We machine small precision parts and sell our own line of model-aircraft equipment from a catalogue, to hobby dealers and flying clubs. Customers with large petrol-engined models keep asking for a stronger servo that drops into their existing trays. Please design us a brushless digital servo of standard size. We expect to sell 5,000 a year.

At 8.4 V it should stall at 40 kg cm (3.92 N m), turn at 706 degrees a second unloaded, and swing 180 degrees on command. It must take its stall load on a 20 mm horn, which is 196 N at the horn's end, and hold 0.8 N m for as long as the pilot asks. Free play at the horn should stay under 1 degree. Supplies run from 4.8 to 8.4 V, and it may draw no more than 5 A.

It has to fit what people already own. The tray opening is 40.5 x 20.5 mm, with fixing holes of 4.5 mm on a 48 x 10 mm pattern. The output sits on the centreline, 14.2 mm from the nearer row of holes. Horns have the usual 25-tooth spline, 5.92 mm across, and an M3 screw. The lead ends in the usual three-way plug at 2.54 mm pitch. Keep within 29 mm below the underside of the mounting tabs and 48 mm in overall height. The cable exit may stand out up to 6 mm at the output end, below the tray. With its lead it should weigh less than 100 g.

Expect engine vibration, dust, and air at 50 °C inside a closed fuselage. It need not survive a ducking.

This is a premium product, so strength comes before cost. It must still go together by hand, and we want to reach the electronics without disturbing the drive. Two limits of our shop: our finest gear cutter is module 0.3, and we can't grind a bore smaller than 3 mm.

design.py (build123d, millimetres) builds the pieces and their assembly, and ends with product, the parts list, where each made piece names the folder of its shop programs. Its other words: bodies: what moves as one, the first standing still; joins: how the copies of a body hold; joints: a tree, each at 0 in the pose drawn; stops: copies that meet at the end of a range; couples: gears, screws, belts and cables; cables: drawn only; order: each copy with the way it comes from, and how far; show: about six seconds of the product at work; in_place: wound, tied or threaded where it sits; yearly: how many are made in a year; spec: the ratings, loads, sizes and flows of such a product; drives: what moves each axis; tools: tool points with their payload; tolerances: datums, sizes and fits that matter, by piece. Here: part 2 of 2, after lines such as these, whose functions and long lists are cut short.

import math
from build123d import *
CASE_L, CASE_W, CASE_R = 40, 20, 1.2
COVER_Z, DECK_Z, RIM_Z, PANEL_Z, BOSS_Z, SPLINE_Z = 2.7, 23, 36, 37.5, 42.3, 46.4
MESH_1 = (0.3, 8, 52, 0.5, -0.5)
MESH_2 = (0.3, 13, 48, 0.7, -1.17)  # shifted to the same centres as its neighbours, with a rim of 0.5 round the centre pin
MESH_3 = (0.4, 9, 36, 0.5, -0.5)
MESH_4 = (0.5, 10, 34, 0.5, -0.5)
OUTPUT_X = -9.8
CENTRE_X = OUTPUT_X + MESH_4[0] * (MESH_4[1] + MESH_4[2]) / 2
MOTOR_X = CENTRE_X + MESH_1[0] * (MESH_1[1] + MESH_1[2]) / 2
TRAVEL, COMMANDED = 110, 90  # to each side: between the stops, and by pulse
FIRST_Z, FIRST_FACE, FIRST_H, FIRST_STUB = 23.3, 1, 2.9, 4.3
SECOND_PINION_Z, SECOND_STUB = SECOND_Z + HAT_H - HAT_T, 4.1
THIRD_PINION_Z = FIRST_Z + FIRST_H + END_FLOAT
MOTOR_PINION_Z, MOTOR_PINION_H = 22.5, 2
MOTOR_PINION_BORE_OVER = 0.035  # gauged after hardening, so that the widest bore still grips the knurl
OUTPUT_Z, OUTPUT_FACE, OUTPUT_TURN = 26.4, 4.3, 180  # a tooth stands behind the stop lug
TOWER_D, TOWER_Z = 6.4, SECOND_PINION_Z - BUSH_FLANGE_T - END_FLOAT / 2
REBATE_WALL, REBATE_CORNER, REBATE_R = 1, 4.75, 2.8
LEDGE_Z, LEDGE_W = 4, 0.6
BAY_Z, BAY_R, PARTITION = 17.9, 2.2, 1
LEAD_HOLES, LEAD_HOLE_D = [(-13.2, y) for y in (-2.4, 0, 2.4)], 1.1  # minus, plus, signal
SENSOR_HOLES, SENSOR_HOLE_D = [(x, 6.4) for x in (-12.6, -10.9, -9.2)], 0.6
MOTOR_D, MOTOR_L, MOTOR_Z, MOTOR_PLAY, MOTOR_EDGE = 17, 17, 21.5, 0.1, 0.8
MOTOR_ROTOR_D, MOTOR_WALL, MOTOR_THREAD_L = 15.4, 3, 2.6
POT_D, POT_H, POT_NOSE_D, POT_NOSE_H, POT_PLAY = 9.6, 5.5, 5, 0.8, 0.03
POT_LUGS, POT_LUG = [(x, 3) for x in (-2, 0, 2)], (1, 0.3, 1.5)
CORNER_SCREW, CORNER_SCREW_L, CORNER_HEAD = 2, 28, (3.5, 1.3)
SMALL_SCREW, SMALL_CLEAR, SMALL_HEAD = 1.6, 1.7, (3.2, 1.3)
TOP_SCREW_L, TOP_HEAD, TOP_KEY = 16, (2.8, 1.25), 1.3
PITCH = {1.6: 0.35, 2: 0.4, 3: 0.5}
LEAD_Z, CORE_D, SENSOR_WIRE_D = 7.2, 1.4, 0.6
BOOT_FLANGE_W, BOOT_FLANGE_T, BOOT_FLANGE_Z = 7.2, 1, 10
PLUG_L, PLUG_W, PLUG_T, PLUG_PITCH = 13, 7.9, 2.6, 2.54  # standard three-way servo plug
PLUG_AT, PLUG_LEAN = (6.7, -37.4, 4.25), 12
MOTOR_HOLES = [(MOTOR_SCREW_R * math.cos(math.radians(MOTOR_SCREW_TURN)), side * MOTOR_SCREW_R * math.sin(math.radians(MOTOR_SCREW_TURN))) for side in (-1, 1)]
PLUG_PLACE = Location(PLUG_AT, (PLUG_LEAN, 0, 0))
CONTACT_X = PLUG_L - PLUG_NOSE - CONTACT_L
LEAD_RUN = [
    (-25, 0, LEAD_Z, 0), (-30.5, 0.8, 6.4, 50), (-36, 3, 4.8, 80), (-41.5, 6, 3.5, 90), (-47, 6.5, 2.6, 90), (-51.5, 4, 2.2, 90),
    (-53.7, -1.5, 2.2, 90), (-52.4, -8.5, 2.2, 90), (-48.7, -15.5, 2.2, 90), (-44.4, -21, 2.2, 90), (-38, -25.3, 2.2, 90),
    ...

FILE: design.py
def lead_core(way):
    """One core of the lead, from its hole in the board to its contact; way is 1 for minus, 0 for plus, -1 for signal."""
    x, y = LEAD_HOLES[1 - way]
    points = [["case", (x, y, LEDGE_Z), (-0.25, 0, 1)], ["case", (-CASE_L / 2 + REBATE_WALL + LEDGE_W + BOOT_FLANGE_T, -way * CORE_D, LEAD_Z), (-1, 0, 0)]]
    run = [Vector(-CASE_L / 2, 0, LEAD_Z), *[Vector(p[:3]) for p in LEAD_RUN], Vector(PLUG_AT)]
    for before, here, after, (*_, roll) in zip(run, run[1:], run[2:], LEAD_RUN):
        heading = ((here - before).normalized() + (after - here).normalized()).normalized() if roll else Vector(-1, 0, 0)
        across = Vector(0, 0, 1).cross(heading).normalized() * math.cos(math.radians(roll)) + Vector(0, 0, math.sin(math.radians(roll)))
        points.append(["case", tuple(here + across * way * CORE_D), tuple(heading)])
    return points + [["case", tuple((PLUG_PLACE * Location((x, 0, way * PLUG_PITCH))).position), (1, 0, 0)] for x in (0, CONTACT_X)]


def sensor_wire(k):
    """From the board to a lug of the potentiometer, with a loop of slack that lets the board come out of its rebate."""
    (x, y), hole_x = POT_LUGS[k], SENSOR_HOLES[k][0]
    lug_z = BAY_Z - POT_H - POT_LUG[2] / 2
    slack = [["case", (hole_x, 4, 7), (0, -1, 0)], ["case", (hole_x, 1.6, 7), (0, -1, 0)], ["case", (hole_x, -0.7, 9.3), (0, 0, 1)]]
    return [["case", (*SENSOR_HOLES[k], LEDGE_Z), (0, 0, 1)], *slack, ["case", (OUTPUT_X + x, y - POT_LUG[1] / 2, lug_z), (0, 1, 0)]]


def made(folder, material, finish):
    return {"folder": folder, "material": material, "finish": finish}


def bought(name, material, finish, grams, **more):
    return {"bought": name, "material": material, "finish": finish, "grams": grams, **more}


def shank(d, length):
    return [{"male": True, "d": d, "pitch": PITCH[d], "from": [0, 0, 0], "to": [0, 0, -length]}]


def hinge(name, moves, x, z, **more):
    return {"name": name, "type": "hinge", "on": "case", "moves": moves, "at": [x, 0, z], "axis": [0, 0, 1], **more}


def put(*copies, side=1, travel=25):
    """A step of the assembly, from above (1) or below (-1)."""
    return {"put": list(copies), "from": [0, 0, side], "travel": travel}


CASE_ALLOY, GEAR_STEEL = "aluminium 6061-T6", "case-hardening steel 16MnCr5"
ANODISED = "#2c2c32 anodised aluminium"
MOTOR = "brushless servo motor 17 x 17, 8.4 V, 4750 rpm/V, 0.45 ohm, 2.5 A continuous, 18.3 mN m peak for 3 s, three Hall sensors, knurled shaft 1.2, board pins"
POT = "servo potentiometer 5k linear, 260 deg, shaft 2.5 with a slit, tapered blade"
PLUG = "servo plug, JR type, three sockets at 2.54, gold-plated crimp contacts"
UPPER, LOWER, SMALL = "ball bearing 686, open, 6 x 13 x 3.5", "ball bearing 695ZZ 5 x 13 x 4", "ball bearing MR82X 2.5 x 8 x 2.5"

product = {
    "name": "Brushless digital servo, standard size, 40 kg cm",
    "yearly": 5000,
    "pieces": {
        "Top case": made("top_case", CASE_ALLOY, ANODISED),
        "Middle case": made("middle_case", CASE_ALLOY, ANODISED),
        "Bottom cover": made("bottom_cover", CASE_ALLOY, ANODISED),
        "Top cap": made("top_cap", "PA66", "black plastic"),  # keeps hands off the hot metal
        # Every gear is case-hardened to 60 HRC all over; the output's thread and the motor pinion's bore are plugged in the furnace
        "Output gear": made("output_gear", GEAR_STEEL, "steel"),
        "Third pinion": made("third_pinion", GEAR_STEEL, "steel"),
        "Third wheel": made("third_wheel", GEAR_STEEL, "steel"),
        "Second pinion shaft": made("second_pinion_shaft", GEAR_STEEL, "steel"),
        "Second wheel": made("second_wheel", GEAR_STEEL, "steel"),
        "First pinion": made("first_pinion", GEAR_STEEL, "steel"),
        "First wheel": made("first_wheel", GEAR_STEEL, "steel"),
        "Motor pinion": made("motor_pinion", GEAR_STEEL, "steel"),
        "Bush": made("bush", "phosphor bronze", "bronze"),
        "Deck bush": made("deck_bush", "phosphor bronze", "bronze"),
        "Control board": made("control_board", "FR4", "green"),
        "Insulating pad": made("insulating_pad", "silicone", "grey rubber"),  # a soft, tacky, heat-conducting gap filler
        "Motor insulator": made("motor_insulator", "PET", "white plastic"),  # self-adhesive insulating film
        "Strain relief": made("strain_relief", "rubber NBR", "black rubber"),
        "Motor stator": bought(MOTOR, "steel and copper", "nickel", 13.5, threads=[
            {"male": False, "d": SMALL_SCREW, "pitch": PITCH[SMALL_SCREW], "from": [x, y, 0], "to": [x, y, -MOTOR_THREAD_L]} for x, y in MOTOR_HOLES]),
        "Motor rotor": bought(MOTOR, "steel and neodymium", "steel", 5.5),
        "Potentiometer body": bought(POT, "phenolic and steel", "dark green plastic", 1.1),
        "Potentiometer shaft": bought(POT, "brass", "brass", 0.55),
        "Upper bearing outer ring": bought(UPPER, "bearing steel", "steel", 1.35),
        "Upper bearing inner ring": bought(UPPER, "bearing steel", "steel", 0.55),
        "Lower bearing outer ring": bought(LOWER, "bearing steel", "steel", 1.7),
        "Lower bearing inner ring": bought(LOWER, "bearing steel", "steel", 0.6),
        "Pin bearing outer ring": bought(SMALL, "bearing steel", "steel", 0.38),
        "Pin bearing inner ring": bought(SMALL, "bearing steel", "steel", 0.14),
        "Centre pin": bought("hardened dowel pin 2.5 m6 x 14, ISO 8734, 60 HRC, ground", "bearing steel", "steel", 0.54),
        "Shaft seal": {"bought": "ORING 6x1"},
        "Corner screw": bought("pan head screw M2 x 28, small head, cross recess, steel 8.8", "steel", "blackened steel", 0.65, threads=shank(CORNER_SCREW, CORNER_SCREW_L)),
        "Top screw": bought("round head socket screw M1.6 x 16, steel 10.9", "steel", "blackened steel", 0.26, threads=shank(SMALL_SCREW, TOP_SCREW_L)),
        "Motor screw": {"bought": "ISO7045 M1.6x3"},
        "Sensor screw": {"bought": "ISO7045 M1.6x4"},
        "Plug housing": bought(PLUG, "PA66", "black plastic", 0.25),
        "Plug contact": bought(PLUG, "phosphor bronze", "gold", 0.08),
        "Twist tie": bought("twist tie, PVC on steel wire, 70 long", "PVC on steel wire", "black plastic", 0.15, flexible=True),
    },
    "bodies": {
        "case": ["Middle case-1", "Top case-1", "Bottom cover-1"],
        "output": ["Output gear-1", "Upper bearing inner ring-1", "Upper bearing inner ring-2", "Lower bearing inner ring-1", "Potentiometer shaft-1"],
        "third gear": ["Third pinion-1", "Third wheel-1"],
        "second gear": ["Second pinion shaft-1", "Second wheel-1", "Pin bearing inner ring-1"],
        "first gear": ["First pinion-1", "First wheel-1"],
        "rotor": ["Motor rotor-1", "Motor pinion-1"],
    },
    "joins": [
        ["Deck bush-1", "Middle case-1", "press"], ["Bush-1", "Middle case-1", "press"], ["Bush-2", "Top case-1", "press"],
        ["Centre pin-1", "Deck bush-1", "press"],
        ["Motor pinion-1", "Motor rotor-1", "press"], ["First pinion-1", "First wheel-1", "press"],
        ["Second pinion shaft-1", "Second wheel-1", "press"], ["Third pinion-1", "Third wheel-1", "press"],
        ["Lower bearing outer ring-1", "Middle case-1", "press"], ["Upper bearing outer ring-1", "Top case-1", "press"],
        ["Upper bearing outer ring-2", "Top case-1", "press"],
        ["Pin bearing outer ring-1", "Top case-1", "press"],
        ["Top cap-1", "Top case-1", "glue"], ["Motor insulator-1", "Motor stator-1", "glue"], ["Control board-1", "Motor stator-1", "solder"],
    ],
    "tolerances": {"Motor pinion": {"features": [{"at": [0, 0, MOTOR_PINION_H / 2], "size": [0, MOTOR_PINION_BORE_OVER]}]}},
    "joints": [
        hinge("output", "output", OUTPUT_X, OUTPUT_Z, range=[-TRAVEL, TRAVEL]),
        hinge("third gear", "third gear", CENTRE_X, THIRD_PINION_Z),
        hinge("second gear", "second gear", MOTOR_X, SECOND_PINION_Z),
        hinge("first gear", "first gear", CENTRE_X, FIRST_Z),
        hinge("rotor", "rotor", MOTOR_X, MOTOR_Z),
    ],
    "stops": [{"joint": "output", "at": end, "between": ["Output gear-1", "Top case-1"]} for end in (-TRAVEL, TRAVEL)],
    "couples": [
        {"follows": "third gear", "drive": "output", "ratio": -MESH_4[2] / MESH_4[1], "between": ["Third pinion-1", "Output gear-1"]},
        {"follows": "second gear", "drive": "third gear", "ratio": -MESH_3[2] / MESH_3[1], "between": ["Second pinion shaft-1", "Third wheel-1"]},
        {"follows": "first gear", "drive": "second gear", "ratio": -MESH_2[2] / MESH_2[1], "between": ["First pinion-1", "Second wheel-1"]},
        {"follows": "rotor", "drive": "first gear", "ratio": -MESH_1[2] / MESH_1[1], "between": ["Motor pinion-1", "First wheel-1"]},
    ],
    # 18.3 mN m x 326.4 x 0.68 of efficiency (friction 0.17) give 4.06 N m; 706 deg/s take 38,400 of the motor's 39,000 rpm. The rated torque is an estimate.
    "drives": [{"joint": "output", "by": ["Motor stator-1", "Motor rotor-1"], "rated": 0.85, "peak": 3.92, "speed": 706, "brake": False}],
    "tools": [{"on": "Output gear-1", "at": [OUTPUT_X, 0, SPLINE_Z], "payload_kg": 40}],  # a pull of 40 kg across a horn of 10 mm, not a weight on the shaft
    # Supply: 4.8 to 8.4 V from the receiver, 0.4 A free and 5 A at stall, on the red and black cores (22 AWG) to J1; the white core brings the pulses.
    # The polymer capacitor C1 carries the bridge's ripple, and D1 clamps the supply under 12 V.
    # 3.3 V, 30 mA, from regulator U2: controller U1, amplifier U6, Hall sensors and potentiometer.
    # Motor: bridge Q1 to Q6 (12 A; 9.5 milliohms high, 4.4 low) behind gate drivers U3 to U5, by three pins in J3; its Hall sensors by five pins in J4.
    # Both switches of a phase are pulsed in turn, so no diode carries the winding's current; it brakes by shorting the windings.
    # Potentiometer: three wires from J2 to U1's converter. By shunt R1 and U6 (0.15 V an ampere, 5 mA a count), U1 holds the windings
    # to 9.1 A (54% duty at stall), and after 3 s to 1.9 A, whose 1.7 W, switches included, the case gives off at 29 K over the air.
    # U1 also reads the supply by R4 and R5, and holds the lead's current (duty times winding current) to 4.0 A at 4.8 V, 4.2 A at 6 V,
    # 4.6 A at 7.4 V and 5 A at 8.4 V; the lower of the two limits rules.
    # No brake and no stop button: the plug cuts the drive.
    # These limits and the position loop lie in U1's firmware, which is not written here
    "cables": [
        *[{"d": CORE_D, "finish": finish, "through": lead_core(way)} for way, finish in ((1, "black plastic"), (0, "#e02830 plastic"), (-1, "white plastic"))],
        *[{"d": SENSOR_WIRE_D, "finish": finish, "through": sensor_wire(k)} for k, finish in enumerate(("black plastic", "white plastic", "red plastic"))],
    ],
    # Teeth and pins are greased and every screw goes in with thread-locker, neither drawn
    "order": [
        {"put": ["Middle case-1"]},
        put("Deck bush-1", "Bush-1"),
        put("Lower bearing outer ring-1", "Lower bearing inner ring-1"),
        {"group": "motor", "steps": [{"put": ["Motor stator-1", "Motor rotor-1"]}, put("Motor pinion-1"), put("Motor insulator-1", side=-1)]},
        put("@motor", side=-1),
        put("Motor screw-1", "Motor screw-2"),
        put("Potentiometer body-1", "Potentiometer shaft-1", side=-1, travel=32),  # with its wires on, and its blade set along the case
        put("Sensor screw-1", "Sensor screw-2", side=-1),
        {"group": "first gear", "steps": [{"put": ["First wheel-1"]}, put("First pinion-1")]},
        {"put": ["@first gear"], "path": [[-TOWER_D / 2, 0, 0], [0, 0, 15]]},  # under the tower and into mesh; it is held until its pin is in
        put("Centre pin-1"),
        {"group": "second gear", "steps": [{"put": ["Second wheel-1"]}, put("Second pinion shaft-1")]},
        put("@second gear"),
        put("Output gear-1"),
        {"group": "third gear", "steps": [{"put": ["Third wheel-1"]}, put("Third pinion-1", side=-1)]},
        put("@third gear"),
        {"group": "top", "steps": [
            {"put": ["Top case-1"]}, put("Bush-2", side=-1), put("Shaft seal-1", side=-1),
            put("Upper bearing outer ring-2", "Upper bearing inner ring-2", side=-1),
            put("Upper bearing outer ring-1", "Upper bearing inner ring-1", side=-1), put("Pin bearing outer ring-1", "Pin bearing inner ring-1", side=-1)]},
        put("@top"),  # the output shaft guides it first, then the two pins, then the lips
        put("Top screw-1", "Top screw-2"),
        put("Top cap-1"),  # on silicone adhesive
        put("Strain relief-1", side=-1),  # with the lead drawn through it
        put("Control board-1", side=-1),  # lead and sensor wires are soldered in first, the motor's pins once it is seated
        {"group": "cover", "steps": [{"put": ["Bottom cover-1"]}, put("Insulating pad-1")]},
        put("@cover", side=-1),
        put(*[f"Corner screw-{k}" for k in (1, 2, 3, 4)], side=-1, travel=32),
        put("Plug housing-1", "Plug contact-1", "Plug contact-2", "Plug contact-3"),
        {"put": ["Twist tie-1"], "in_place": "wound"},
    ],
    "show": [
        {"move": {"output": COMMANDED}, "seconds": 1.2}, {"move": {"output": -COMMANDED}, "seconds": 2},
        {"move": {"output": COMMANDED / 3}, "seconds": 1.2}, {"move": {"output": -COMMANDED / 3}, "seconds": 0.8}, {"move": {"output": 0}, "seconds": 0.8},
    ],
    "spec": {
        "size": [None, None, SPLINE_Z], "grams": 91, "volts": 8.4, "watts": 42,
        "loads": [{"joint": "output", "newton_metres": 3.92}, {"on": "Output gear-1", "newtons": 196, "way": [0, 1, 0], "at": [OUTPUT_X, 0, (BOSS_Z + SPLINE_Z) / 2]}],  # stall, on a horn of 20 mm
        "mates": [["Output gear-1", "M3"]],
    },
}
